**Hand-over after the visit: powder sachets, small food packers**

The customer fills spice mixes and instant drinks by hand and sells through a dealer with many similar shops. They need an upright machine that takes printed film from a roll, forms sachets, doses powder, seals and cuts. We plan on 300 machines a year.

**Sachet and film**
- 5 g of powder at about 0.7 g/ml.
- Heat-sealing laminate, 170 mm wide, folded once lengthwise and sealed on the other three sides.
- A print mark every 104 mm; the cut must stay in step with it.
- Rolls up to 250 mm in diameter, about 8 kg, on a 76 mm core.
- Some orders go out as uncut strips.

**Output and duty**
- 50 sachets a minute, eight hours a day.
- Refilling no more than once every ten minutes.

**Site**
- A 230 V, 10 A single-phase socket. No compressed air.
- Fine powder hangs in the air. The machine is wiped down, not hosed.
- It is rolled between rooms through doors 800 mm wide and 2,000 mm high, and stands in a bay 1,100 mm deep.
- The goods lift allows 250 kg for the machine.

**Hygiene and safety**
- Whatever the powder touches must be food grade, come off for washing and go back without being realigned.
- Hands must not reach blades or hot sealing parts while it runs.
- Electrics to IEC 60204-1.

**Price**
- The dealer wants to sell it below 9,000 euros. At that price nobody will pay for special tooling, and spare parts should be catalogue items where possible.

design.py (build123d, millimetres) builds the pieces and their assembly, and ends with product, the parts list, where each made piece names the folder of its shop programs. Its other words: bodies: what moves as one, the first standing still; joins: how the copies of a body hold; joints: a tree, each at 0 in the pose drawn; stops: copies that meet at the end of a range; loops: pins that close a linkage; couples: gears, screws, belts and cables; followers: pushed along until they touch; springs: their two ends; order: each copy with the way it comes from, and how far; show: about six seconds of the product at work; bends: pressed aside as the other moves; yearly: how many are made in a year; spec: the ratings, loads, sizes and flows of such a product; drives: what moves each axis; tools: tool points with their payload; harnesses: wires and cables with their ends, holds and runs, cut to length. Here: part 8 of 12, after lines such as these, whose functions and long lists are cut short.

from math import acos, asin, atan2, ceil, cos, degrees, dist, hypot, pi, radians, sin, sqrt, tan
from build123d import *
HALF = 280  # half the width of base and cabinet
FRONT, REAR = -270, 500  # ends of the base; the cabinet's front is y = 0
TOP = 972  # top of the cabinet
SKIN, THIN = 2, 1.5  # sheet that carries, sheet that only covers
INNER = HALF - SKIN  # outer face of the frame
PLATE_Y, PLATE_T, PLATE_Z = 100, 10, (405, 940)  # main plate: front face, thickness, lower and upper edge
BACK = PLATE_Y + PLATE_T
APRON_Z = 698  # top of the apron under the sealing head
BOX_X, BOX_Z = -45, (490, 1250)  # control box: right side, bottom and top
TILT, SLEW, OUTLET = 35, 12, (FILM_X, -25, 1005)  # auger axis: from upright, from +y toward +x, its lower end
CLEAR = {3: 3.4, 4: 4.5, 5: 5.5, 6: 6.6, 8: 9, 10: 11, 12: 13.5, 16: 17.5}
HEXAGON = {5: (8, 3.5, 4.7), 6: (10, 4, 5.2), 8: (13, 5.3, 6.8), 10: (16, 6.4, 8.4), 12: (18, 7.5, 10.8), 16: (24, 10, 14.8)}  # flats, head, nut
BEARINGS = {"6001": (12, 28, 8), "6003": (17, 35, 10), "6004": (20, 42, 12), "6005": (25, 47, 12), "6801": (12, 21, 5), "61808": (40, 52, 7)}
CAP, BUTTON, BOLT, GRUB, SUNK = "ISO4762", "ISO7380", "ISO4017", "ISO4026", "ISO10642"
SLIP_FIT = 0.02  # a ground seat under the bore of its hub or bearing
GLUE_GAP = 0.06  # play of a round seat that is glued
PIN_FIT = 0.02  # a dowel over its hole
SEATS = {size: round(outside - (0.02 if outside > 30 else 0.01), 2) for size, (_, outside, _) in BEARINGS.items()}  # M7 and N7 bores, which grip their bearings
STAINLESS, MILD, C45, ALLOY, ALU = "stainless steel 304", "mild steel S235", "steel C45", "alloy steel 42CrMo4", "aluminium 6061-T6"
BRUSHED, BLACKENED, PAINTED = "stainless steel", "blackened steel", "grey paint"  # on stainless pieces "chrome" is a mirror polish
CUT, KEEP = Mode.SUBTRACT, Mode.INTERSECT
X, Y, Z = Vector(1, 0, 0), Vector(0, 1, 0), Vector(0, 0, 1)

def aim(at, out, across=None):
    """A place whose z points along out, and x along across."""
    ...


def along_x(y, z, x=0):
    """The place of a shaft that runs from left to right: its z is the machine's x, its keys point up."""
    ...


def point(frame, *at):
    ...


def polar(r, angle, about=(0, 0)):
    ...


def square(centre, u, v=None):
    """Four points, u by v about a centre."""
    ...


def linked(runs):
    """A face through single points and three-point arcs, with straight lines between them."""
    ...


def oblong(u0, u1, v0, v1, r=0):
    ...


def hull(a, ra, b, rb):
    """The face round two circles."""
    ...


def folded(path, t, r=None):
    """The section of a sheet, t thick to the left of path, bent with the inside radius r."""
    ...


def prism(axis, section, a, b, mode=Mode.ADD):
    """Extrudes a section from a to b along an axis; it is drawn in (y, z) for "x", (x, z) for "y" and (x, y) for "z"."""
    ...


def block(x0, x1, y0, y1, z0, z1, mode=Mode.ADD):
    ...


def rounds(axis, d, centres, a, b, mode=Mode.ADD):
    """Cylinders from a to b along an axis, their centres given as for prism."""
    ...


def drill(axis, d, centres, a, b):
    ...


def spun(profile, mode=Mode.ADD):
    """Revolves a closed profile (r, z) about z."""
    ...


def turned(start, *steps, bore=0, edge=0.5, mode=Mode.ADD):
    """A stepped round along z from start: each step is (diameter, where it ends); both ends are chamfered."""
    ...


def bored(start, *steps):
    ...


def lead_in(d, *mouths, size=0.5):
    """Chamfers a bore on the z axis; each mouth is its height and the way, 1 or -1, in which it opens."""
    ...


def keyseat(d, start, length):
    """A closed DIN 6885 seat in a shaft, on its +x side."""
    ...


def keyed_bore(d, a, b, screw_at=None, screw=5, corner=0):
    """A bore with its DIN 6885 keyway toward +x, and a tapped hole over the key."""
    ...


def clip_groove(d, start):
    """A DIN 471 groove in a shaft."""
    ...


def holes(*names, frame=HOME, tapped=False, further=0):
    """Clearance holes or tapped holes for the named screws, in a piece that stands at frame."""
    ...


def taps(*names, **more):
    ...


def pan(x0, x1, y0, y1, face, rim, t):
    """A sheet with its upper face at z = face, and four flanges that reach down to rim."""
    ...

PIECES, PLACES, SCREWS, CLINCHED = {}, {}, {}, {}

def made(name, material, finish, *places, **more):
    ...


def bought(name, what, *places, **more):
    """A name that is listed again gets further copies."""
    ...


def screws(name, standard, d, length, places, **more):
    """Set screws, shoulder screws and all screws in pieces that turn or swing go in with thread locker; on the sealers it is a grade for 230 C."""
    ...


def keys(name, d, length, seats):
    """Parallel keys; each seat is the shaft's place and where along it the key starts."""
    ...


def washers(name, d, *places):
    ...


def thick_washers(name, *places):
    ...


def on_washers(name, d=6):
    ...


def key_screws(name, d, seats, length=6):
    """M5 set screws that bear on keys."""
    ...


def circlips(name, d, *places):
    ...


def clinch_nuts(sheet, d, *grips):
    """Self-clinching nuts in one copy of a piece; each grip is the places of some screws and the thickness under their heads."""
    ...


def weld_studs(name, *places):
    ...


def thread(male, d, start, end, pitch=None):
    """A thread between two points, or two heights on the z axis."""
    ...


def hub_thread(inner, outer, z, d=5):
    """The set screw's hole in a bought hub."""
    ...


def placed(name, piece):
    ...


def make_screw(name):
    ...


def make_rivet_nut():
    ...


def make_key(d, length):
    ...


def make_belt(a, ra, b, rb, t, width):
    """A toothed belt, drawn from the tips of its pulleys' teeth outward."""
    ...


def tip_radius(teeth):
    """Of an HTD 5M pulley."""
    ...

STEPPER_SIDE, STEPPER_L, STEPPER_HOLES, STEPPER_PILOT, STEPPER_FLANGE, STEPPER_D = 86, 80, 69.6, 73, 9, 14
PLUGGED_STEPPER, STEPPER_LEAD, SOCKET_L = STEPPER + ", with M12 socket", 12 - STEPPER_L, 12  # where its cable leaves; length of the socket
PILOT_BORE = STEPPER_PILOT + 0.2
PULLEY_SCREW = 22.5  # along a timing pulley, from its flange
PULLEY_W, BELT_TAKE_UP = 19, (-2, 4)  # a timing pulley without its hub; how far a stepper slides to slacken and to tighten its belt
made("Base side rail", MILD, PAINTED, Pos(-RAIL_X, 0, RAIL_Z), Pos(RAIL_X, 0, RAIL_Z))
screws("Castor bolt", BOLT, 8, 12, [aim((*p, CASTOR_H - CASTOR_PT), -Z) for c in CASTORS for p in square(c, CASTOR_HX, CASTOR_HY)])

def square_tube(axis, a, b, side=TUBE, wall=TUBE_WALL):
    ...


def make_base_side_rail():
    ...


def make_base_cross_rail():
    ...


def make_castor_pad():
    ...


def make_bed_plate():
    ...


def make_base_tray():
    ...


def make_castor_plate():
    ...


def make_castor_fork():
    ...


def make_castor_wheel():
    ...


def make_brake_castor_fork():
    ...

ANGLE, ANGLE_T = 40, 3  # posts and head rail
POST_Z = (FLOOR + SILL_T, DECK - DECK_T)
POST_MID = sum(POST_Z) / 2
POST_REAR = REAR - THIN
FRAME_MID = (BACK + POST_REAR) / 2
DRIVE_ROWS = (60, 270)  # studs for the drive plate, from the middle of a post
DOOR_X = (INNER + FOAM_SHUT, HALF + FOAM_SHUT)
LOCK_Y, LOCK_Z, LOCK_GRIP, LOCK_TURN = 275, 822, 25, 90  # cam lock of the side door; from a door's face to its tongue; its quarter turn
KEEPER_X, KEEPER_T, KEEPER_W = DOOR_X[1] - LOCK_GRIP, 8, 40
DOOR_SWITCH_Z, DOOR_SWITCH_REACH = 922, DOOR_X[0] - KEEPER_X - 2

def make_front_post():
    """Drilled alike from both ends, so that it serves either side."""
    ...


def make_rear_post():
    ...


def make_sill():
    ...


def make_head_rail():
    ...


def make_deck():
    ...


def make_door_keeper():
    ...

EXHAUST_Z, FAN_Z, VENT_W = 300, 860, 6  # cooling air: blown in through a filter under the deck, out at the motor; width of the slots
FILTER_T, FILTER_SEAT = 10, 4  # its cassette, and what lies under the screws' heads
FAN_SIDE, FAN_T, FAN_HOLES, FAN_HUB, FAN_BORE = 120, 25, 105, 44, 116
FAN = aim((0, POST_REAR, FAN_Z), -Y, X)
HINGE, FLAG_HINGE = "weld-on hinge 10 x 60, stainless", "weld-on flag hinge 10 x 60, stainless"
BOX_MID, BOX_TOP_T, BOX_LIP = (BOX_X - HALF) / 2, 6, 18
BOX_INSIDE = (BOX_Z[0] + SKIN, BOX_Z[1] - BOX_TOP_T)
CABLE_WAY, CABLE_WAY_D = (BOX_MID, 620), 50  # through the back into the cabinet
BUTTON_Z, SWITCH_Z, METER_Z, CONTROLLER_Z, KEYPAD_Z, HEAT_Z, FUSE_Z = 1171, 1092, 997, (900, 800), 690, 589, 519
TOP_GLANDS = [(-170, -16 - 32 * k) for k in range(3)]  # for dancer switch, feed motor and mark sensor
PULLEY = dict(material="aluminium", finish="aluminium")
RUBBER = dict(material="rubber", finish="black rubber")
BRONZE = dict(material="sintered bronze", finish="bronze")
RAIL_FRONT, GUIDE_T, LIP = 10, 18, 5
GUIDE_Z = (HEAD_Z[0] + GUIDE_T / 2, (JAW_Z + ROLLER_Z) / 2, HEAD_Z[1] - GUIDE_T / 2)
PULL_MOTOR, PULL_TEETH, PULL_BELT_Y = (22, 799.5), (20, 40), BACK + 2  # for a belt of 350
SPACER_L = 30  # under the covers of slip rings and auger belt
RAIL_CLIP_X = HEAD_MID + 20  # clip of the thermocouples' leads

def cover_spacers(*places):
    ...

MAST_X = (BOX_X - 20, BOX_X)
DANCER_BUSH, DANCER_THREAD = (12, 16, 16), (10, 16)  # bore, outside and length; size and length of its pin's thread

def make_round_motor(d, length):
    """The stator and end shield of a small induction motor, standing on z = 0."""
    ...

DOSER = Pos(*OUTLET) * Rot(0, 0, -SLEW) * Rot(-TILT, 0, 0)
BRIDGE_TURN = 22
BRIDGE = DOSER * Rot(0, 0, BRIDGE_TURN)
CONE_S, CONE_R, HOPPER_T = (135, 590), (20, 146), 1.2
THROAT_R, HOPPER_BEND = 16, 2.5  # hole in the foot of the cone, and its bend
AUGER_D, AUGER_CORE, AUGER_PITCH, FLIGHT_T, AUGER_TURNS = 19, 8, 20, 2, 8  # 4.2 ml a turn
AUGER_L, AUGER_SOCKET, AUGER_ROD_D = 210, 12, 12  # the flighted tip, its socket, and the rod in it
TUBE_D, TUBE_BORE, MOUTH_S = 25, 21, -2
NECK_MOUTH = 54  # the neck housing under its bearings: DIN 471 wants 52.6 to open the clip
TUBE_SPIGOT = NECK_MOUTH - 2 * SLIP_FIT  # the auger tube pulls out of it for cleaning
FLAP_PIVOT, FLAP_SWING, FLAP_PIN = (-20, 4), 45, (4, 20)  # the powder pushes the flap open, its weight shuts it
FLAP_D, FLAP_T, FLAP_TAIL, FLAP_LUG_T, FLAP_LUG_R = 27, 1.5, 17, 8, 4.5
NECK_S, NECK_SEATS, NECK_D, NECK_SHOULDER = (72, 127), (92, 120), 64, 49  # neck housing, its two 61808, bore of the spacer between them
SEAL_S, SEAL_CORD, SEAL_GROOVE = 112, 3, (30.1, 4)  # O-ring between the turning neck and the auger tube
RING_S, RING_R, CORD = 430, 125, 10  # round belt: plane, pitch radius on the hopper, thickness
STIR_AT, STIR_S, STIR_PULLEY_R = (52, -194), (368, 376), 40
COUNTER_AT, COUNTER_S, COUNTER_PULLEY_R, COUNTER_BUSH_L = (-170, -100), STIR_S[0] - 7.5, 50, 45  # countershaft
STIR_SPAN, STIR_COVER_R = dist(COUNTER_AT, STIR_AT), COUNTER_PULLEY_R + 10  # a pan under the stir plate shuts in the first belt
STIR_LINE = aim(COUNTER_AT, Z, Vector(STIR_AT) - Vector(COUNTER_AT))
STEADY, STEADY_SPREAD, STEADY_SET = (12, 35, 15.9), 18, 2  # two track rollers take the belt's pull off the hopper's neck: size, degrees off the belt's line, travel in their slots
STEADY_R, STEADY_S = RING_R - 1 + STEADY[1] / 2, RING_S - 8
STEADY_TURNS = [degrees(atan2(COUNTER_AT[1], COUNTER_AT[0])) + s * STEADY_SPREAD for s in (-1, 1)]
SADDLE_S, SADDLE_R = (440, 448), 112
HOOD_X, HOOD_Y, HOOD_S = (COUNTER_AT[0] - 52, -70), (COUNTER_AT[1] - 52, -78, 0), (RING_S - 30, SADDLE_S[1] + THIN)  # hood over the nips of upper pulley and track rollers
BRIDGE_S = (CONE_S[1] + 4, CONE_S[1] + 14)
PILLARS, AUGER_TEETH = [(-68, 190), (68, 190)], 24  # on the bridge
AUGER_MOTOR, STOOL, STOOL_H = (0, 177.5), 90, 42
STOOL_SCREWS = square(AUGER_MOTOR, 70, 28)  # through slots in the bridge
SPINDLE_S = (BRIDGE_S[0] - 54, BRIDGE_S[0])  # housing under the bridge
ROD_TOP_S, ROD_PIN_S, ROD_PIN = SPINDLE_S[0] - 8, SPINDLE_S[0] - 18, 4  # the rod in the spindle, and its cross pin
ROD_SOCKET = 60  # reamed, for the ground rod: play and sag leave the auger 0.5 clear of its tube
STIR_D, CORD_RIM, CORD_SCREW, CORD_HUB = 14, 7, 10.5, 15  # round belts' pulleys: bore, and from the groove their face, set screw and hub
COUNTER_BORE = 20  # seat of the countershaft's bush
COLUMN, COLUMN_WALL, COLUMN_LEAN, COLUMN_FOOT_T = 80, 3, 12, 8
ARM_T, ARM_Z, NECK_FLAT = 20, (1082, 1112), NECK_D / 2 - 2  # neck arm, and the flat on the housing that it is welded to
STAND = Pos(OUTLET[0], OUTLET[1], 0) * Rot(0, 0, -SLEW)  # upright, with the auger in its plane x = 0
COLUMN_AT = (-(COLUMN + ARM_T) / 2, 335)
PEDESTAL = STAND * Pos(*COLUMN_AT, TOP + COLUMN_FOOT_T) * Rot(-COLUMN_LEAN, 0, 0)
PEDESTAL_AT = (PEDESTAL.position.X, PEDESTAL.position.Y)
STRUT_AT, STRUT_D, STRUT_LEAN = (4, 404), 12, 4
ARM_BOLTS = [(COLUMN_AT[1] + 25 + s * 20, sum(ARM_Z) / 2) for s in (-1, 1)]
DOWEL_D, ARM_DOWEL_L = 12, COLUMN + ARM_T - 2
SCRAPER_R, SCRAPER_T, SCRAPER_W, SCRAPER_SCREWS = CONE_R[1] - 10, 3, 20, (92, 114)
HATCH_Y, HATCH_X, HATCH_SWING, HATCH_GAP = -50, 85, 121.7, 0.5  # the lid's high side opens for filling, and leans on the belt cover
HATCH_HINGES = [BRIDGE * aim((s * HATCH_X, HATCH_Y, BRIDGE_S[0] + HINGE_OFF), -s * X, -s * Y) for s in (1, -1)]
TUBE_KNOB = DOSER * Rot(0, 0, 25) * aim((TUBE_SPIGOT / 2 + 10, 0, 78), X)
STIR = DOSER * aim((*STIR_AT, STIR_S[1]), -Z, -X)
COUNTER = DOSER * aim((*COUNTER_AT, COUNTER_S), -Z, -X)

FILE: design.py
screws("Stir motor screw", CAP, 6, 70, [STIR * aim((*p, -62), -Z) for p in square((0, 0), 73.5)], finish=BLACKENED)
made("Stir pulley", ALU, "aluminium", STIR * Pos(0, 0, STIR_S[1] - COUNTER_S), COUNTER * Pos(0, 0, COUNTER_S - RING_S))
key_screws("Pulley screw", STIR_D, [(PLACES["Stir pulley"][0], CORD_SCREW)], 5)
bought("Stir belt", "round belt 10, polyurethane, 730 long", DOSER, **RUBBER)
made("Counter boss", STAINLESS, BRUSHED, DOSER * Pos(*COUNTER_AT, STIR_S[0]))
bought("Counter bush", f"sintered bronze bush 14 x 20 x {COUNTER_BUSH_L}", PLACES["Counter boss"][0] * Pos(0, 0, -0.4), **BRONZE)
made("Countershaft", "stainless steel 303", BRUSHED, COUNTER)
keys("Counter key", STIR_D, 18, [(COUNTER, -4), (PLACES["Stir pulley"][1], -4)])
made("Counter pulley", ALU, "aluminium", COUNTER)
key_screws("Pulley screw", STIR_D, [(COUNTER, CORD_SCREW)], 5)
bought("Round belt", "round belt 10, polyurethane, 905 long", DOSER, **RUBBER)
made("Steady post", "stainless steel 303", BRUSHED, *[DOSER * Pos(*polar(STEADY_R, turn)) for turn in STEADY_TURNS])
thick_washers("Steady washer", *[at * aim((0, 0, STIR_S[0]), -Z) for at in PLACES["Steady post"]])
screws("Steady screw", CAP, 8, 25, on_washers("Steady washer", 8))
bought("Steady roller", "track roller, double row ball bearing LR5201-2RS, 12 x 35 x 15.9", *[at * Pos(0, 0, STEADY_S) for at in PLACES["Steady post"]], material="steel", finish="steel", grams=70)
bought("Steady pin", PIECES["Dancer pin"]["bought"], *PLACES["Steady roller"], material="steel", finish=BLACKENED, threads=PIECES["Dancer pin"]["threads"])
made("Bridge pillar", STAINLESS, BRUSHED, *[BRIDGE * Pos(*p, 0) for p in PILLARS])
made("Bridge", ALU, "aluminium", BRIDGE)
thick_washers("Bridge washer", *[BRIDGE * Pos(*p, BRIDGE_S[1]) for p in PILLARS])
screws("Bridge screw", CAP, 8, 25, on_washers("Bridge washer", 8))
made("Hopper lid", STAINLESS, BRUSHED, BRIDGE)
made("Hopper hatch", STAINLESS, BRUSHED, BRIDGE)
bought("Hatch hinge pin", HINGE, *HATCH_HINGES, material=STAINLESS, finish=BRUSHED)
bought("Hatch hinge sleeve", HINGE, *HATCH_HINGES, material=STAINLESS, finish=BRUSHED)
made("Spindle housing", STAINLESS, BRUSHED, BRIDGE)
screws("Spindle housing screw", BUTTON, 5, 20, [BRIDGE * Pos(*polar(27, t), BRIDGE_S[1]) for t in (0, 180, 270)])
bought("Auger bearing", "BEARING 6001", *[BRIDGE * Pos(0, 0, s) for s in (SPINDLE_S[0] + 9, SPINDLE_S[1] - THIN - 8)])
bought("Auger seal", "PTFE lip shaft seal 16 x 28 x 7", BRIDGE * Pos(0, 0, SPINDLE_S[0]), material="rubber", finish="black rubber")
made("Auger spindle", "stainless steel 303", BRUSHED, BRIDGE)
circlips("Small clip", 12, BRIDGE * Pos(0, 0, SPINDLE_S[1] - THIN + 0.05))
made("Auger", STAINLESS, "chrome", BRIDGE)
made("Auger rod", STAINLESS, "chrome", BRIDGE)
bought("Auger pin", "ISO2338 4x20", BRIDGE * along_x(0, ROD_PIN_S, -10))
made("Flap lug", STAINLESS, BRUSHED, DOSER)
made("Outlet flap", STAINLESS, BRUSHED, DOSER)
bought("Auger pin", "ISO2338 4x20", DOSER * along_x(*FLAP_PIVOT, -FLAP_PIN[1] / 2), material=STAINLESS, finish=BRUSHED)
made("Scraper", STAINLESS, "chrome", BRIDGE)
screws("Scraper screw", BUTTON, 5, 12, [BRIDGE * aim((0, y, BRIDGE_S[0] - THIN - SCRAPER_T), -Z) for y in SCRAPER_SCREWS])
made("Motor stool", ALU, "aluminium", BRIDGE * Pos(*AUGER_MOTOR, BRIDGE_S[1]))
bought("Auger stepper", PLUGGED_STEPPER, PLACES["Motor stool"][0] * aim((0, 0, STOOL_H), -Z, X), material="steel", finish="black paint", grams=2180)
bought("Auger stepper shaft", PLUGGED_STEPPER, *PLACES["Auger stepper"], material="steel", finish="steel")
washers("Stool washer", 6, *[BRIDGE * aim((*p, BRIDGE_S[0]), -Z) for p in STOOL_SCREWS])
screws("Stool screw", CAP, 6, 25, on_washers("Stool washer"))
screws("Auger stepper screw", CAP, 6, 25, [PLACES["Motor stool"][0] * Pos(*p, STOOL_H + STEPPER_FLANGE) for p in square((0, 0), STEPPER_HOLES)])
bought("Stepper pulley", "timing pulley HTD 5M, 24 teeth, 15 mm belt, bore 14, keyway", BRIDGE * Pos(*AUGER_MOTOR, BRIDGE_S[1] + 2), **PULLEY, threads=hub_thread(9.3, 15, PULLEY_SCREW))
key_screws("Pulley screw", STEPPER_D, [(PLACES["Stepper pulley"][0], PULLEY_SCREW)], 5)
key_screws("Pulley screw", STIR_D, [(PLACES["Stir pulley"][1], CORD_SCREW)], 5)
bought("Auger pulley", "timing pulley HTD 5M, 24 teeth, 15 mm belt, no flanges, bore 12", BRIDGE * Pos(0, 0, BRIDGE_S[1] + 2), **PULLEY, threads=hub_thread(6, 15, PULLEY_SCREW))
screws("Auger pulley screw", GRUB, 5, 8, [PLACES["Auger pulley"][0] * aim((13, 0, PULLEY_SCREW), X)])
bought("Auger belt", "timing belt HTD 5M, 15 wide, 475 long", BRIDGE * Pos(0, 0, BRIDGE_S[1] + 4), **RUBBER)
made("Belt cover", STAINLESS, BRUSHED, BRIDGE)
screws("Belt cover screw", BUTTON, 5, 40, [BRIDGE * Pos(0, y, BRIDGE_S[1] + SPACER_L + THIN) for y in (42, 76)])
cover_spacers(*[at * Pos(0, 0, -SPACER_L - THIN) for at in PLACES["Belt cover screw"]])
made("Stir cover", STAINLESS, BRUSHED, DOSER * STIR_LINE * aim((0, 0, STIR_S[0]), -Z, X))
made("Pulley hood", STAINLESS, BRUSHED, DOSER)
screws("Hood screw", BUTTON, 5, 8, [DOSER * Pos(*p, HOOD_S[1]) for p in ((-205, -35), (-190, -10))])
screws("Stir cover screw", BUTTON, 5, 40, [PLACES["Stir cover"][0] * Pos(*p, SPACER_L + THIN) for p in ((75, 0), (STIR_SPAN - 75, 0))])
cover_spacers(*[at * Pos(0, 0, -SPACER_L - THIN) for at in PLACES["Stir cover screw"]])


def cone_r(s):
    """The hopper's outside."""
    return CONE_R[0] + (CONE_R[1] - CONE_R[0]) * (s - CONE_S[0]) / (CONE_S[1] - CONE_S[0])


def cut_between(frame):
    """Cuts a member that stands at frame to lie on the pedestal's foot and under the saddle."""
    split(bisect_by=Plane(frame.inverse() * Pos(0, 0, TOP + COLUMN_FOOT_T)), keep=Keep.TOP)
    split(bisect_by=Plane(frame.inverse() * DOSER * Pos(0, 0, SADDLE_S[0])), keep=Keep.BOTTOM)


def make_pedestal_foot():
    with BuildPart() as foot:
        prism("z", oblong(-116, 56, 256, 414, 8), TOP, TOP + COLUMN_FOOT_T)
        drill("z", 50, [COLUMN_AT], TOP, TOP + COLUMN_FOOT_T)
        holes("Pedestal screw", frame=STAND)
    return foot.part


def make_pedestal():
    with BuildPart() as column:
        square_tube("z", -20, 400, COLUMN, COLUMN_WALL)
        cut_between(PEDESTAL)
        add([Solid.make_cylinder(DOWEL_D / 2 + 0.05, COLUMN, Plane(PEDESTAL.inverse() * at)) for at in PLACES["Arm sleeve"]], mode=CUT)
    return column.part


def make_strut():
    with BuildPart() as strut:
        turned(-10, (STRUT_D, 400), edge=0)
        cut_between(PLACES["Strut"][0])
    return strut.part


def make_saddle():
    s0, s1 = SADDLE_S
    with BuildPart() as saddle:
        prism("z", [(33, 0), (33, 195, 8), (2, 224, 8), (-100, 224, 8), (-170, 155, 20), (-238, -64, 8), (-208, -72, 6), (-165, 0, 20)], s0, s1)
        prism("z", hull((0, 0), SADDLE_R, (100, 0), SADDLE_R), s0, s1, CUT)
        drill("z", 10, [polar(hypot(*p), degrees(atan2(p[1], p[0])) + BRIDGE_TURN) for p in PILLARS], s0, s1)
        drill("z", BUSH_D, [SADDLE_WAY], s0, s1)  # cables
        taps("Hood screw", frame=DOSER)
    return saddle.part


def make_stir_plate():
    r = STIR_COVER_R
    over_belt = [point(STIR_LINE, u, v) for u, v in ((-r, -r), (STIR_SPAN + r, -r), (STIR_SPAN + r, r), (40, r))]
    with BuildPart() as plate:
        prism("z", [(-142, 40, 10), (-182, 40, 10), (-238, -50, 15), *[(p.X, p.Y, 3) for p in over_belt]], *STIR_S)
        drill("z", 36, [STIR_AT], *STIR_S)
        drill("z", 26, [COUNTER_AT], *STIR_S)
        for turn in STEADY_TURNS:
            prism("z", hull(polar(STEADY_R - STEADY_SET, turn), CLEAR[8] / 2, polar(STEADY_R + STEADY_SET, turn), CLEAR[8] / 2), *STIR_S, CUT)
        taps("Stir motor screw", "Stir cover screw", frame=DOSER)
    return plate.part


def make_stir_cover():
    r = STIR_COVER_R
    with BuildPart() as cover:
        pan(-r, STIR_SPAN + r, -r, r, SPACER_L + THIN, 0.5, THIN)
        holes("Stir cover screw", frame=PLACES["Stir cover"][0])
    return cover.part


def make_pulley_hood():
    (x0, x1), (y0, y1, y2), (low, top), bend = HOOD_X, HOOD_Y, HOOD_S, 2 * THIN
    with BuildPart() as hood:
        prism("x", folded([(y2, top), (y0, top), (y0, low)], THIN), x0 + bend, x1)
        prism("y", folded([(x1, top), (x0, top), (x0, low)], THIN), y0 + bend, y1)
        drill("z", 2 * (SADDLE_R + bend), [(0, 0)], low, top)
        holes("Hood screw", frame=DOSER)
    return hood.part


def make_steady_post():
    with BuildPart() as post:
        turned(STIR_S[1], (20, STEADY_S - 2), (17, STEADY_S))
        bored(STEADY_S - DANCER_THREAD[1] - 4, (DANCER_THREAD[0], STEADY_S))
        taps("Steady screw", frame=PLACES["Steady post"][0])
    return post.part


def make_hanger():
    with BuildPart() as hanger:
        turned(0, (20, SADDLE_S[0] - STIR_S[1]))
    return hanger.part


def make_counter_boss():
    with BuildPart() as boss:
        turned(0, (25.9, STIR_S[1] - STIR_S[0]), (32, COUNTER_BUSH_L - 1), bore=COUNTER_BORE)
    return boss.part


def make_neck_arm():
    low, top = ARM_Z
    slope, off = tan(radians(TILT)), NECK_FLAT / cos(radians(TILT))
    end = ARM_BOLTS[1][0] + 16
    with BuildPart() as arm:
        nose = [(off + (z - OUTLET[2]) * slope, z) for z in (low + 8, low - 28)]
        prism("x", [*nose, (nose[1][0] + 30, low - 28, 10), (nose[1][0] + 80, low, 10), (end, low, 4), (end, top, 4), (nose[0][0] + 75, top, 10), (nose[0][0] + 25, low + 8, 10)], -ARM_T / 2, ARM_T / 2)
        drill("x", DOWEL_D, ARM_BOLTS, -ARM_T / 2, ARM_T / 2)
    return arm.part


def make_neck_housing(stock=0):
    """stock: what is left in its bores until it is welded to the arm."""
    s0, s1 = NECK_S
    with BuildPart() as housing:
        turned(s0, (NECK_D, s1), edge=1)
        bored(s0, (NECK_MOUTH - stock, NECK_SEATS[0]), (SEATS["61808"] - stock, s1))  # housing seat 61808
        for d, mouth in ((NECK_MOUTH, (s0, -1)), (SEATS["61808"], (s1, 1))):
            lead_in(d - stock, mouth, size=(1 + stock) / 2)
        block(-ARM_T, ARM_T, NECK_FLAT, NECK_D, s0, s1, CUT)
        add(Solid.make_cylinder(3, 15, Plane(DOSER.inverse() * TUBE_KNOB * Pos(0, 0, -15))), mode=CUT)
    return housing.part


def make_neck_spacer():
    with BuildPart() as spacer:
        turned(NECK_SEATS[0] + BEARINGS["61808"][2], (SEATS["61808"] - GLUE_GAP, NECK_SEATS[1]), bore=NECK_SHOULDER, edge=0.3)
    return spacer.part


def make_hopper():
    (s0, s1), (r0, r1) = CONE_S, CONE_R
    with BuildPart() as hopper:
        spun(folded([(THROAT_R, s0), (r0, s0), (r1, s1)], HOPPER_T, HOPPER_BEND))
    return hopper.part


def make_hopper_neck():
    top = CONE_S[0]
    with BuildPart() as neck:
        spun([(TUBE_D / 2 + 0.3, 86), (19.5, 86), (20, 86.5), (20, NECK_S[1]), (22, NECK_S[1]), (22, top), (THROAT_R, top), (TUBE_D / 2 + 0.3, top - 14)])  # shaft seat 61808
        clip_groove(40, NECK_SEATS[0] - 1.8)
        bored(SEAL_S - SEAL_GROOVE[1] / 2, (SEAL_GROOVE[0], SEAL_S + SEAL_GROOVE[1] / 2))
    return neck.part


def make_belt_ring():
    low, top = RING_S - CORD_RIM, RING_S + CORD_RIM
    with BuildPart() as ring:
        spun([(cone_r(low), low), (RING_R - 1, low), (RING_R - 1, top), (cone_r(top), top)])
        with Locations((0, 0, RING_S)):
            Torus(RING_R, CORD / 2, mode=CUT)
    return ring.part


def make_neck_seal():
    with BuildPart() as ring:
        Torus((TUBE_D + SEAL_CORD) / 2, SEAL_CORD / 2)
    return ring.part


def make_auger_tube():
    with BuildPart() as tube:
        turned(MOUTH_S, (TUBE_D, NECK_S[0] - 3), (58, NECK_S[0]), (TUBE_SPIGOT, 84), (TUBE_D, CONE_S[0] - 14), bore=TUBE_BORE)
    return tube.part


def make_flap_lug():
    (y, s), r = FLAP_PIVOT, FLAP_LUG_R
    with BuildPart() as lug:
        prism("x", linked([[(-TUBE_D / 2, s - r)], [(-TUBE_D / 2, s + r)], [(y, s + r), (y - r, s), (y, s - r)]]), -FLAP_LUG_T / 2, FLAP_LUG_T / 2)
        drill("x", FLAP_PIN[0] + 0.1, [FLAP_PIVOT], -FLAP_LUG_T, FLAP_LUG_T)
    return lug.part


def make_outlet_flap():
    """Its tail outweighs the lid, and holds back 7 g of loose powder between two doses."""
    (y, s), half, slot, under = FLAP_PIVOT, FLAP_PIN[1] / 2, FLAP_LUG_T / 2 + 0.3, MOUTH_S - FLAP_T
    top = s + FLAP_LUG_R + 0.5
    with BuildPart() as flap:
        rounds("z", FLAP_D, [(0, 0)], under, MOUTH_S)
        block(-half, half, y, 0, under, MOUTH_S)
        fillet(flap.edges().filter_by(Axis.Z).filter_by_position(Axis.Y, y + 1, -1), 6)
        prism("z", [(-half, y - FLAP_TAIL, 2), (half, y - FLAP_TAIL, 2), (half, y + FLAP_LUG_R), (-half, y + FLAP_LUG_R)], under, top)
        prism("z", oblong(-slot, slot, y - FLAP_LUG_R - 2, 0, 2.6), MOUTH_S, top, CUT)
        drill("x", FLAP_PIN[0] - PIN_FIT, [FLAP_PIVOT], -half, half)
    return flap.part


def make_stir_motor():
    with BuildPart() as case:
        prism("z", oblong(-45, 45, -45, 45, 8), -62, 0)  # gear head
        add(aim((0, 0, -62), -Z) * make_round_motor(96, 133))
        prism("x", oblong(-24, 24, -136, -96, 4), 38, 92)  # terminal box
        turned(0, (34, 3), edge=0)
        bored(-40, (STIR_D + 0.1, 3))
        drill("z", CLEAR[6], square((0, 0), 73.5), -62, 0)
    return case.part


def make_stir_motor_shaft():
    with BuildPart() as shaft:
        turned(-39.9, (STIR_D, 35))
        add(Pos(0, 0, 9) * make_key(STIR_D, 25))
    return shaft.part


def make_cord_pulley(r):
    with BuildPart() as pulley:
        turned(-CORD_RIM, (2 * r, CORD_RIM), (28, CORD_HUB))
        Torus(r, CORD / 2, mode=CUT)
        keyed_bore(STIR_D, -CORD_RIM, CORD_HUB, CORD_SCREW)
    return pulley.part


def make_stir_pulley():
    return make_cord_pulley(STIR_PULLEY_R)


def make_counter_pulley():
    return make_cord_pulley(COUNTER_PULLEY_R)


def make_countershaft():
    """Its collar lies on the bush, under the pulley that drives the hopper."""
    groove = COUNTER_S - RING_S
    with BuildPart() as shaft:
        turned(groove - CORD_RIM, (STIR_D - 0.03, groove + CORD_HUB), (22, -CORD_RIM - 0.2 - COUNTER_BUSH_L), (STIR_D - 0.03, CORD_HUB + 2))
        for at in (0, groove):
            keyseat(STIR_D, at - 4, 18)
    return shaft.part

def make_cord(s, *wheels):
    path = Pos(0, 0, s) * hull(*wheels).outer_wire()
    with BuildPart() as belt:
        sweep(Face(Wire.make_circle(CORD / 2 - 0.02, Plane(path @ 0, z_dir=path % 0))), path)
    return belt.part


def make_stir_belt():
    return make_cord(COUNTER_S, COUNTER_AT, COUNTER_PULLEY_R, STIR_AT, STIR_PULLEY_R)


def make_round_belt():
    return make_cord(RING_S, (0, 0), RING_R, COUNTER_AT, STIR_PULLEY_R)

def make_bridge_pillar():
    with BuildPart() as pillar:
        turned(SADDLE_S[0] + 2, (9.8, SADDLE_S[1]), (22, BRIDGE_S[0]), (DOWEL_D - SLIP_FIT, BRIDGE_S[1] - 1))
        taps("Bridge screw", frame=PLACES["Bridge pillar"][0])
    return pillar.part


def make_bridge():
    with BuildPart() as bridge:
        prism("z", [(-38, -38, 20), (38, -38, 20), (38, 105, 20), (84, 170, 15), (84, 226, 15), (-84, 226, 15), (-84, 170, 15), (-38, 105, 20)], *BRIDGE_S)
        bored(BRIDGE_S[0], (24, BRIDGE_S[1]))
        drill("z", DOWEL_D, PILLARS, *BRIDGE_S)
        holes("Spindle housing screw", frame=BRIDGE)
        for x, y in STOOL_SCREWS:
            prism("z", hull((x, y + BELT_TAKE_UP[0]), CLEAR[6] / 2, (x, y + BELT_TAKE_UP[1]), CLEAR[6] / 2), *BRIDGE_S, CUT)
        taps("Belt cover screw", frame=BRIDGE, further=5)
        drill("z", 5, [(0, y) for y in SCRAPER_SCREWS], *BRIDGE_S)
    return bridge.part


def hatch_side(gap):
    """The hatch's side of the seam, which steps under each half of the hinges; its tongue bears under the bridge, and keeps it off the turning rim."""
    half = [(15 + gap, HATCH_Y + 15.5 + gap), (15 + gap, HATCH_Y + 3 + gap), (HATCH_X + gap, HATCH_Y + 3 + gap), (HATCH_X + gap, HATCH_Y - 3 + gap), (200, HATCH_Y - 3 + gap), (200, -200)]
    return half + [(-x, y) for x, y in half[::-1]]


def make_hopper_lid():
    s0, s1 = BRIDGE_S[0] - THIN, BRIDGE_S[0]
    with BuildPart() as lid:
        turned(s0, (2 * CONE_R[1], s1), bore=24, edge=0)
        prism("z", hatch_side(HATCH_GAP), s0, s1, CUT)
        holes("Spindle housing screw", "Scraper screw", frame=BRIDGE)
    return lid.part


def make_hopper_hatch():
    s0, s1 = BRIDGE_S[0] - THIN, BRIDGE_S[0]
    with BuildPart() as hatch:
        turned(s0, (2 * CONE_R[1], s1), edge=0)
        prism("z", oblong(-50, -10, -CONE_R[1] - 10, -100, 8), s0, s1)  # finger tab
        prism("z", hatch_side(-HATCH_GAP), s0, s1, KEEP)
    return hatch.part


def make_spindle_housing():
    s0, s1 = SPINDLE_S[0], SPINDLE_S[1] - THIN
    with BuildPart() as housing:
        turned(s0, (38, s1 - 10), (66, s1))
        bored(s0, (SEATS["6001"], s0 + 17), (24, s1 - 8), (SEATS["6001"], s1))  # housing seat 6001
        lead_in(SEATS["6001"], (s0, -1), (s1, 1))
        taps("Spindle housing screw", frame=BRIDGE, further=2)
    return housing.part


def make_auger_spindle():
    s0, top = SPINDLE_S[0], BRIDGE_S[1] + 28
    with BuildPart() as spindle:
        turned(ROD_TOP_S - ROD_SOCKET, (20, s0 - 2), (16, s0 + 9), (12, top))
        bored(ROD_TOP_S - ROD_SOCKET, (AUGER_ROD_D, ROD_TOP_S))
        drill("x", ROD_PIN, [(0, ROD_PIN_S)], -10, 10)
        clip_groove(12, SPINDLE_S[1] - THIN + 0.05)
        block(5, 7, -6, 6, top - 10, top, CUT)
    return spindle.part


def auger_shank():
    """Behind the flights: a neck for the tool to run out in, and the socket for the rod."""
    flighted = AUGER_TURNS * AUGER_PITCH
    turned(flighted, (AUGER_CORE - 0.2, flighted + AUGER_PITCH), (AUGER_ROD_D + 4, AUGER_L), edge=0)
    bored(AUGER_L - AUGER_SOCKET, (AUGER_ROD_D, AUGER_L))


def make_auger_blank():
    with BuildPart() as blank:
        turned(0, (AUGER_D, AUGER_TURNS * AUGER_PITCH), edge=0)
        auger_shank()
    return blank.part


def make_auger():
    span = 360 * FLIGHT_T / AUGER_PITCH  # of the flight, in a cut across the axis
    section = linked([[polar(AUGER_D / 2, t) for t in (-span, -span / 2, 0)], [polar(AUGER_CORE / 2, t) for t in (0, 180 - span / 2, -span)]])
    with BuildPart() as auger:
        add(Solid.extrude_linear_with_rotation(section, (0, 0, 0), Z * AUGER_TURNS * AUGER_PITCH, 360 * AUGER_TURNS))
        auger_shank()
    return auger.part


def make_auger_rod():
    with BuildPart() as rod:
        turned(AUGER_L - AUGER_SOCKET, (AUGER_ROD_D - SLIP_FIT, ROD_TOP_S))
        drill("x", ROD_PIN, [(0, ROD_PIN_S)], -6, 6)
    return rod.part


def make_scraper():
    top, low = BRIDGE_S[0] - THIN, 230
    with BuildPart() as scraper:
        gap = CONE_R[1] - SCRAPER_R
        prism("x", folded([(cone_r(low) - gap, low), (SCRAPER_R, top), (SCRAPER_SCREWS[0] - 12, top)], SCRAPER_T, 4), -SCRAPER_W / 2, SCRAPER_W / 2)
        holes("Scraper screw", frame=BRIDGE)
    return scraper.part


def make_motor_stool():
    with BuildPart() as stool:
        prism("z", oblong(-STOOL / 2, STOOL / 2, -STOOL / 2, STOOL / 2, 6), 0, STOOL_H)
        prism("z", hull((0, 0), 24, (0, -STOOL), 24), 0, 30, CUT)
        bored(0, (48, STOOL_H - 4), (PILOT_BORE, STOOL_H))  # NEMA 34 mount
        taps("Auger stepper screw", "Stool screw", frame=PLACES["Motor stool"][0])
    return stool.part


def make_auger_belt():
    return make_belt((0, 0), tip_radius(AUGER_TEETH), AUGER_MOTOR, tip_radius(AUGER_TEETH), 1.7, 15)


def make_belt_cover():
    with BuildPart() as cover:
        pan(-35, 35, -35, AUGER_MOTOR[1], BRIDGE_S[1] + SPACER_L + THIN, BRIDGE_S[1] + 0.5, THIN)
        block(-36, 36, AUGER_MOTOR[1] - STOOL / 2 - 0.5, AUGER_MOTOR[1], BRIDGE_S[1], BRIDGE_S[1] + STOOL_H, CUT)
        holes("Belt cover screw", frame=BRIDGE)
    return cover.part


# ================================================================ electrics
BOSS_H, RAIL_L, RAIL_H, LEAD_D = 10, 140, 7.5, 3.2
MOUNTING_T, PLATE_BOSS_H = 4, 8  # both mounting plates, which are tapped M4; bosses under the one in the control box
BOX_PLATE = aim((BOX_X - SKIN - PLATE_BOSS_H - MOUNTING_T, -100, 720), -X, -Y)
DRIVE_PLATE = aim((ANGLE_T + MOUNTING_T - INNER, FRAME_MID, POST_MID + sum(DRIVE_ROWS) / 2), X, Y)
DRIVE_STUDS = square((0, 0), POST_REAR - BACK - 56, DRIVE_ROWS[1] - DRIVE_ROWS[0])
RAILS = [BOX_PLATE * Pos(0, 110), BOX_PLATE * Pos(0, -100), DRIVE_PLATE * Pos(-85, 70), DRIVE_PLATE * Pos(-85, -90)]
DEVICES = {  # on a 35 rail: what it is, width, height, depth, poles, grams
    "Control supply": ("rail power supply 230 V to 24 V 2.5 A 60 W", 40, 90, 100, 4, 330),
    "Contactor": ("motor contactor, 3 poles and 1 NO, 9 A, coil 24 V", 45, 58, 73, 5, 130),
    "Feed relay": ("plug-in solid state relay on rail socket, 230 V 2 A, control 24 V", 16, 78, 62, 2, 60),
    "Box terminals": ("row of 20 rail terminals 2.5 mm2 with bridges, 24 A", 104, 48, 42, 20, 146),
    "Stepper supply": ("rail power supply 230 V to 48 V 5 A 240 W", 63, 125, 114, 6, 1000),
    "Breaker": ("circuit breaker, 2 poles, C10, 230 V", 36, 85, 68, 2, 135),
    "Mains terminals": ("row of 12 rail terminals 2.5 mm2 with bridges, 24 A", 62.4, 48, 42, 12, 88),
    "End stop": ("clip-on end stop for 35 mm rail", 6, 44, 30, 0, 7),
}
ROWS = [("Control supply", "Contactor", "Feed relay"), ("Box terminals",), ("Stepper supply",), ("Breaker", "Mains terminals")]
JUMPERS = {  # first and last terminal of each plug-in bridge
    "Box terminals": {"PE": (1, 2), "N": (3, 5), "+24V": (6, 8), "0V": (9, 11)}, "Mains terminals": {"PE": (1, 4), "N": (5, 6), "DRIVES": (7, 8)},
}
BUSH_D, PLATE_WAY, SADDLE_WAY = 25, (PULL_MOTOR[0], 722), (COLUMN_AT[0], 172)  # cable bushes; a cut-out passes through with its leads
EARTHS = {  # where each stud is welded on
    "Rear post-1": aim((26 - INNER, POST_REAR - ANGLE_T, 560), -Y), "Rear post-2": aim((INNER - 26, POST_REAR - ANGLE_T, 680), -Y), "Main plate-1": aim((-70, BACK, 545), Y),
    "Box back-1": aim((-220, -SKIN, 680), -Y), "Box door-1": aim((THIN - HALF, -60, 550), X), "Side door-1": aim((DOOR_X[0], 430, 520), -X),
    "Box bottom-1": aim((-225, -40, BOX_INSIDE[0]), Z),
}
EARTH_SEAT, LUG_T = 0.8 + HEXAGON[6][2], 0.9  # the ring terminal lies between two nuts
FASCIA_EARTH = aim((BOX_MID - 70, FRONT, sum(CONTROLLER_Z) / 2), Y)
EARTH_SPOTS = [*EARTHS.values(), FASCIA_EARTH]
BOARD = aim((-170, -SKIN - BOSS_H, 1080), -Y, X)  # sensor interface and feed timer
BOARD_W, BOARD_H, BOARD_T, BOARD_HOLE = 100, 60, 1.6, 3.2
BOARD_SCREWS = square((0, 0), BOARD_W - 10, BOARD_H - 10)
LOOM_ROD, LOOM_ROD_D = (-243, -186), 6  # the loom in the control box is tied along it
MOUNT_H, CLIP_REACH = 6, 9  # height of a tie mount; from a clip's lead to its screw
RELAY_SCREWS = square((0, 0), 25.4, 44)
MOUNTS = {  # tie mounts: the piece that each sticks to, and its place, with x along the loom
    "plate 1": ("Drive plate-1", DRIVE_PLATE * Pos(-35, -18)), "plate 2": ("Drive plate-1", DRIVE_PLATE * Pos(60, -36)),
    "head 1": ("Main plate-1", aim((-65, BACK, 690), Y, X)), "head 2": ("Main plate-1", aim((-45, BACK, 800), Y, Z)),
    "box bottom": ("Box bottom-1", Pos(-85, -190, BOX_Z[0] + SKIN) * Rot(0, 0, -130)), "mast": ("Mast-1", aim((MAST_X[0], -76, 1335), -X, Z)),
    "saddle": ("Saddle-1", DOSER * aim((-160, 15, SADDLE_S[1]), Z, Y)),
    "box top": ("Box top-1", Pos(MAST_X[0] - 15, TOP_GLANDS[1][1], BOX_Z[1])), "post": ("Rear post-1", aim((26 - INNER, POST_REAR - ANGLE_T, 480), -Y, Z)),
    "deck 1": ("Deck-1", aim((75, 375, POST_Z[1]), -Z, X)), "deck 2": ("Deck-1", aim((75, 300, POST_Z[1]), -Z, X)),
    "box plate": ("Box plate-1", BOX_PLATE * Pos(36, -184) * Rot(0, 0, -45)),
    "deck 3": ("Deck-1", aim((-249, 340, POST_Z[1]), -Z, Y)), "deck 4": ("Deck-1", aim((-180, 462, POST_Z[1]), -Z, X)),
    "mains": ("Rear post-1", aim((ANGLE_T - INNER, POST_REAR - 28, 310), X, Z)),
    "box back": ("Box back-1", aim((-115, -SKIN, 1140), -Y, Z)), "mast foot": ("Mast-1", aim((BOX_X, -118, 1272), X, Y)),
    "hood": ("Pulley hood-1", DOSER * Pos(-150, -115, HOOD_S[1]) * Rot(0, 0, -45)),
}
TIE_BASE = aim((PLATE_WAY[0], 50, APRON_Z), Z, Y)  # beside the hot head: welded on, for a stainless tie


def on_rail(k, n):
    """The place of the nth device of the kth rail, counted from its first end stop; the row is centred."""
    widths = [DEVICES[name][1] for name in ("End stop", *ROWS[k], "End stop")]
    return RAILS[k] * Pos(sum(widths[:n]) + widths[n] / 2 - sum(widths) / 2, 0)


def rail_device(name, *places):
    bought(name, DEVICES[name][0], *places, material="PA6-GF30 V0", finish="light grey plastic", grams=DEVICES[name][5])


made("Box plate", MILD, "zinc steel", BOX_PLATE)
bought("Plate boss", "weld-on boss 10 x 8, M5, stainless", *[BOX_PLATE * Pos(*p, -MOUNTING_T - PLATE_BOSS_H) for p in square((0, 0), 126, 376)], material=STAINLESS, finish=BRUSHED, threads=[thread(False, 5, 0, PLATE_BOSS_H)])
screws("Box plate screw", BUTTON, 5, 10, [at * Pos(0, 0, PLATE_BOSS_H + MOUNTING_T) for at in PLACES["Plate boss"]])
made("Drive plate", MILD, "zinc steel", DRIVE_PLATE)
weld_studs("Drive plate stud", *[DRIVE_PLATE * Pos(*p, -MOUNTING_T) for p in DRIVE_STUDS])
bought("Drive plate nut", "serrated flange nut DIN 6923 M6, stainless A2", *[DRIVE_PLATE * Pos(*p) for p in DRIVE_STUDS], material=STAINLESS, finish=BRUSHED, threads=[thread(False, 6, 0, 6)])
bought("Mounting rail", f"top hat rail EN 60715, 35 x 7.5, {RAIL_L} long", *RAILS, material="zinc steel", finish="zinc steel")
screws("Rail screw", BUTTON, 4, 5, [at * Pos(s * (RAIL_L / 2 - 20), 0, 1) for at in RAILS for s in (-1, 1)])
for k, row in enumerate(ROWS):
    for n, name in enumerate(row, 1):
        rail_device(name, on_rail(k, n))
rail_device("End stop", *[on_rail(k, n) for k, row in enumerate(ROWS) for n in (0, len(row) + 1)])
bought("Heater relay", "solid state relay 60 x 45, 230 V 10 A, control 12 V", *[BOX_PLATE * Pos(s * 32, 0) for s in (-1, 1)], material="PBT-GF30", finish="white plastic", grams=100)
screws("Device screw", BUTTON, 4, 8, [at * Pos(0, s * 23.8, 3) for at in PLACES["Heater relay"] for s in (-1, 1)])
bought("Inverter", "frequency inverter, single phase 230 V, 0.37 kW, 2.4 A", DRIVE_PLATE * Pos(40, 65), material="PC-ABS V0", finish="dark grey plastic", grams=1000)
screws("Device screw", BUTTON, 4, 8, [PLACES["Inverter"][0] * Pos(*p, 4) for p in square((0, 0), 60, 131)])
bought("Stepper driver", "stepper driver, 24 to 80 V, 6 A, step and direction", DRIVE_PLATE * Pos(120, 62), DRIVE_PLATE * Pos(75, -90) * Rot(0, 0, 90), material="aluminium", finish="black paint", grams=520)
screws("Device screw", BUTTON, 4, 8, [at * Pos(0, s * 69.5, 4) for at in PLACES["Stepper driver"] for s in (-1, 1)])
bought(
    "Cabinet fan", "axial fan 120 x 120 x 25, 48 V 4 W, with M4 inserts", FAN,
    material="PBT-GF30", finish="black plastic", grams=160, threads=[thread(False, 4, (*p, 0), (*p, 8)) for p in square((0, 0), FAN_HOLES)],
)
bought("Fan filter", "fan filter cassette 120 with G3 mat", FAN * aim((0, 0, -THIN), -Z, X), material="ABS", finish="light grey plastic", grams=50)
screws("Fan screw", BUTTON, 4, 12, [PLACES["Fan filter"][0] * Pos(*p, FILTER_SEAT) for p in square((0, 0), FAN_HOLES)])
bought("Door switch", "inductive safety switch M12x1, 4 mm, 24 V", along_x(LOCK_Y, DOOR_SWITCH_Z, KEEPER_X), material="brass", finish="nickel", grams=30, threads=[thread(True, 12, DOOR_SWITCH_REACH - 40, DOOR_SWITCH_REACH, 1)])
bought(
    "Cable bush", "push-in cable bush 25 x 21 x 8, nylon", aim((PLATE_WAY[0], PLATE_Y, PLATE_WAY[1]), -Y), DOSER * Pos(*SADDLE_WAY, SADDLE_S[1]), Pos(*PEDESTAL_AT, TOP),
    material="PA6", finish="black plastic",
)
bought("Lead clip", "cable clip 3.2, stainless, M4", Pos(35, 7, APRON_Z), aim((RAIL_CLIP_X, RAIL_FRONT, GUIDE_Z[0] - CLIP_REACH), -Y, X), Pos(240, 7, APRON_Z), material=STAINLESS, finish=BRUSHED)
screws("Lead clip screw", BUTTON, 4, 6, [at * Pos(0, CLIP_REACH, 2) for at in PLACES["Lead clip"]])
clinch_nuts("Apron top-1", 4, (PLACES["Lead clip screw"][::2], 2 + SKIN))
bought("Box bush", "push-in membrane grommet 50, TPE, pierced for the loom", aim((CABLE_WAY[0], -SKIN, CABLE_WAY[1]), -Y), material="TPE", finish="black plastic")
weld_studs("Earth stud", *EARTHS.values())
bought("Fascia stud", "weld stud M6 x 16, ISO 13918 PT, AlMg3", FASCIA_EARTH, material="aluminium 5052-H32", finish="aluminium", threads=PIECES["Earth stud"]["threads"])
bought("Earth nut", "ISO4032 M6", *[at * Pos(0, 0, 0.8) for at in EARTH_SPOTS])
bought("Earth lock nut", "ISO7040 M6", *[at * Pos(0, 0, EARTH_SEAT + LUG_T) for at in EARTH_SPOTS])
made("Interface board", "FR4", "green plastic", BOARD)
bought("Board boss", "weld-on boss 6 x 10, M3, stainless", *[BOARD * Pos(*p, -BOSS_H) for p in BOARD_SCREWS], material=STAINLESS, finish=BRUSHED, threads=[thread(False, 3, 0, BOSS_H)])
screws("Board screw", BUTTON, 3, 8, [BOARD * Pos(*p, BOARD_T) for p in BOARD_SCREWS])
made("Loom rod", STAINLESS, BRUSHED, Pos(*LOOM_ROD))
bought("Tie mount", "self-adhesive cable tie mount 19 x 19, nylon", *[at for _, at in MOUNTS.values()], material="PA6", finish="white plastic")
bought("Tie base", "weld-on cable tie base 19 x 19, stainless", TIE_BASE, material=STAINLESS, finish=BRUSHED)


def make_box_plate():
    with BuildPart() as plate:
        prism("z", oblong(-72, 72, -200, 200, 4), -MOUNTING_T, 0)
        holes("Box plate screw", frame=BOX_PLATE)
        taps("Rail screw", "Device screw", frame=BOX_PLATE)
    return plate.part


def make_drive_plate():
    with BuildPart() as plate:
        prism("z", oblong(-178, 178, -145, 145, 4), -MOUNTING_T, 0)
        drill("z", 8, DRIVE_STUDS, -MOUNTING_T, 0)
        taps("Rail screw", "Device screw", frame=DRIVE_PLATE)
    return plate.part


def make_mounting_rail():
    with BuildPart() as rail:
        prism("x", folded([(-17.5, RAIL_H - 1), (-13.5, RAIL_H - 1), (-13.5, 0), (13.5, 0), (13.5, RAIL_H - 1), (17.5, RAIL_H - 1)], 1, 0.8), -RAIL_L / 2, RAIL_L / 2)
        holes("Rail screw", frame=RAILS[0])
    return rail.part


def make_rail_device(name):
    _, width, height, depth, poles, _ = DEVICES[name]
    half, nose, shoulder, front = height / 2, height / 2 - 12, RAIL_H + 0.75 * depth, RAIL_H + depth
    with BuildPart() as device:
        prism("x", [(-half, 2), (half, 2), (half, shoulder), (nose, shoulder), (nose, front), (-nose, front), (-nose, shoulder), (-half, shoulder)], -width / 2, width / 2)
        block(-width, width, -14.5, 14.5, 0, RAIL_H, CUT)
        block(-width, width, -17.55, 17.55, RAIL_H - 1, RAIL_H, CUT)  # 35 rail
        if poles:
            with Locations((0, 0, shoulder)):
                with GridLocations(width / poles, height - 12, poles, 2):
                    Box(4, 5, 8, mode=CUT)  # terminal screws
        for a, b in JUMPERS.get(name, {}).values():
            block(width * ((a - 1) / poles - 0.5) + 0.5, width * (b / poles - 0.5) - 0.5, -2, 2, front, front + 2)
    return device.part


def make_heater_relay():
    with BuildPart() as relay:
        prism("z", oblong(-22.5, 22.5, -30, 30, 2), 0, 23)
        for s in (-1, 1):
            prism("z", hull((0, s * 23.8), 5, (0, s * 35), 5), 3, 23, CUT)
        drill("z", CLEAR[4], [(0, -23.8), (0, 23.8)], 0, 3)
        rounds("z", 7, RELAY_SCREWS, 23, 26)
    return relay.part


def make_inverter():
    with BuildPart() as inverter:
        block(-36, 36, -71.5, 71.5, 0, 4)
        for k in range(9):  # heat sink
            block(8.75 * k - 36, 8.75 * k - 34, -60, 60, 4, 43)
        prism("x", [(-60, 43), (60, 43), (60, 122, 5), (-45, 122, 5), (-60, 105, 5)], -36, 36)
        block(-24, 24, 22, 46, 121, 122, CUT)  # display
        rounds("z", 26, [(0, -5)], 122, 124)
        drill("z", 5, square((0, 0), 60, 131), 0, 4)
    return inverter.part


def make_stepper_driver():
    with BuildPart() as driver:
        block(-26, 26, -75.5, 75.5, 0, 4)
        block(-8, 26, -63, 63, 4, 97)
        for k in range(8):  # heat sink
            block(-26, -8, -63, 63, 11 * k + 15, 11 * k + 18)
        for v0, v1 in ((-50, -8), (22, 48)):  # plugs for power and signal
            block(6, 20, v0, v1, 97, 108)
        drill("z", CLEAR[4], [(0, -69.5), (0, 69.5)], 0, 4)
    return driver.part


def make_cabinet_fan():
    """It draws through the filter and keeps the cabinet under pressure, so that no powder comes in at the gaps; the blades stand 10 behind the grille's face."""
    half = FAN_SIDE / 2
    with BuildPart() as fan:
        prism("z", oblong(-half, half, -half, half, 6), 0, FAN_T)
        bored(0, (FAN_BORE, FAN_T))
        drill("z", 4, square((0, 0), FAN_HOLES), 0, FAN_T)
        turned(0.5, (FAN_HUB, FAN_T - 1), edge=1)
        with Locations((0, 0, 2.5)):
            with PolarLocations(0, 2, 45, 180):
                Box(FAN_SIDE, 4, 2)
        with Locations((0, 0, 16)):
            with PolarLocations((FAN_HUB + FAN_BORE) / 4 - 4, 7):
                Box((FAN_BORE - FAN_HUB) / 2 + 2, 22, 1.2, rotation=(36, 0, 0))
    return fan.part


def make_fan_filter():
    half = FAN_SIDE / 2 + 2
    with BuildPart() as cassette:
        prism("z", oblong(-half, half, -half, half, 6), 0, FILTER_T)
        bored(0, (FAN_BORE, FILTER_T - 2))
        for rise in (k * (VENT_W + 3.5) for k in range(-5, 6)):
            reach = round(sqrt(FAN_BORE**2 / 4 - rise**2)) - VENT_W
            prism("z", hull((-reach, rise), VENT_W / 2, (reach, rise), VENT_W / 2), FILTER_T - 2, FILTER_T, CUT)
        drill("z", CLEAR[4], square((0, 0), FAN_HOLES), 0, FILTER_SEAT)
        drill("z", 9, square((0, 0), FAN_HOLES), FILTER_SEAT, FILTER_T)
    return cassette.part


def make_cable_bush(d):
    with BuildPart() as bush:
        turned(-8, (d, 0), (d + 4, 2), bore=d - 4)
    return bush.part


def make_box_bush():
    with BuildPart() as grommet:  # its membrane closes on the loom
        add(make_cable_bush(CABLE_WAY_D))
        turned(-1, (CABLE_WAY_D - 2, 0), bore=20, edge=0)
    return grommet.part


def make_lead_clip():
    middle = LEAD_D / 2 + 1
    with BuildPart() as clip:
        rounds("x", LEAD_D + 1.9, [(0, middle)], -5, 5)
        block(-5, 5, 0, 14, 0, 2)
        drill("x", LEAD_D, [(0, middle)], -5, 5)
        drill("z", CLEAR[4], [(0, CLIP_REACH)], 0, 2)
    return clip.part


def make_interface_board():
    with BuildPart() as board:
        block(-BOARD_W / 2, BOARD_W / 2, -BOARD_H / 2, BOARD_H / 2, 0, BOARD_T)
        drill("z", BOARD_HOLE, BOARD_SCREWS, 0, BOARD_T)
    return board.part


def make_loom_rod():
    with BuildPart() as rod:
        turned(BOX_INSIDE[0], (LOOM_ROD_D, BOX_INSIDE[1]), edge=0)
    return rod.part


def make_tie_mount():
    with BuildPart() as mount:
        prism("z", oblong(-9.5, 9.5, -9.5, 9.5, 2), 0, 2)
        block(-5, 5, -3, 3, 2, MOUNT_H)
        block(-2.6, 2.6, -3, 3, 2, MOUNT_H - 1.6, CUT)
    return mount.part


# ================================================================ parts list
STOCK = {  # a standard part is one line, wherever it is used
    "Set screw M5x5": ("Hub screw", "Pulley screw"),
    "Set screw M5x6": ("V-pulley screw", "Sprocket screw", "Cam screw", "Cartridge screw", "Gear screw", "Holder screw"),
    "Set screw M5x8": ("Roller screw", "Auger pulley screw"),
    "Cap screw M5x16": ("Apron screw", "Rider screw", "Fixed blade screw"),
    "Cap screw M6x12": ("Rider bracket screw", "Block screw"),
    "Cap screw M6x16": ("Sill screw", "Main housing screw", "Left end screw", "Pull stepper screw", "Cutter plate screw", "Nose block screw"),
    "Cap screw M6x20": ("Lever bracket screw", "Pull plate screw"),
    "Cap screw M6x25": ("Mast foot screw", "Stool screw", "Auger stepper screw"),
    "Cap screw M8x25": ("Guide rail screw", "Phase screw", "Cutter bar screw", "Bridge screw", "Steady screw"),
    "Button screw M4x8": ("Door tongue screw", "Side fascia screw", "Ramp screw", "Guard screw", "Device screw"),
    "Button screw M4x10": ("Terminal screw", "Wing screw"),
    "Button screw M5x8": ("Panel screw", "Chute screw", "Column screw", "Hood screw"),
    "Button screw M5x10": ("Door pull screw", "Box plate screw"),
    "Button screw M5x40": ("Belt cover screw", "Stir cover screw"),
    "Button screw M6x16": ("Flange screw", "Dancer rod screw"),
    "Shoulder screw 12x16": ("Dancer pin", "Steady pin"),
    "Lock nut M8": ("Box nut", "Arm nut"),
    "Washer M6": ("Rider washer", "Pull plate washer", "Nose washer", "Stool washer"),
    "Washer M8": ("Arm washer", "Steady washer", "Bridge washer"),
}
LISTED = {}  # each use's copy on that line
for kind, uses in STOCK.items():
    PIECES[kind], *_ = map(PIECES.pop, uses)
    PLACES[kind] = [at for use in uses for at in PLACES[use]]
    SCREWS.update({kind: SCREWS[use] for use in uses if use in SCREWS})
    used = [f"{use}-{k + 1}" for use in uses for k in range(len(PLACES[use]))]
    LISTED.update({copy: f"{kind}-{k}" for k, copy in enumerate(used, 1)})

# ================================================================ assembly
if __name__ == "__main__":
    assembly = Compound(children=[
        *placed("Base side rail", make_base_side_rail()),  # Base side rail
        *placed("Base cross rail", make_base_cross_rail()),  # Base cross rail
        *placed("Castor pad", make_castor_pad()),  # Castor pad
        *placed("Bed plate", make_bed_plate()),  # Bed plate
        *placed("Base tray", make_base_tray()),  # Base tray
        *placed("Castor plate", make_castor_plate()),  # Castor plate
        *placed("Castor fork", make_castor_fork()),  # Castor fork
        *placed("Castor wheel", make_castor_wheel()),  # Castor wheel
        *placed("Brake castor plate", make_castor_plate()),  # Brake castor plate
        *placed("Brake castor fork", make_brake_castor_fork()),  # Brake castor fork
        *placed("Brake castor wheel", make_castor_wheel()),  # Brake castor wheel
        *placed("Castor bolt", make_screw("Castor bolt")),  # Castor bolt
        *placed("Tray screw", make_screw("Tray screw")),  # Tray screw
        *placed("Front post", make_front_post()),  # Front post
        *placed("Rear post", make_rear_post()),  # Rear post
        *placed("Sill", make_sill()),  # Sill
        *placed("Head rail", make_head_rail()),  # Head rail
        *placed("Deck", make_deck()),  # Deck
        *placed("Door keeper", make_door_keeper()),  # Door keeper
        *placed("Cap screw M6x16", make_screw("Cap screw M6x16")),  # Cap screw M6x16
        *placed("Rivet nut", make_rivet_nut()),  # Rivet nut
        *placed("Plate screw", make_screw("Plate screw")),  # Plate screw
        *placed("Plate bolt", make_screw("Plate bolt")),  # Plate bolt
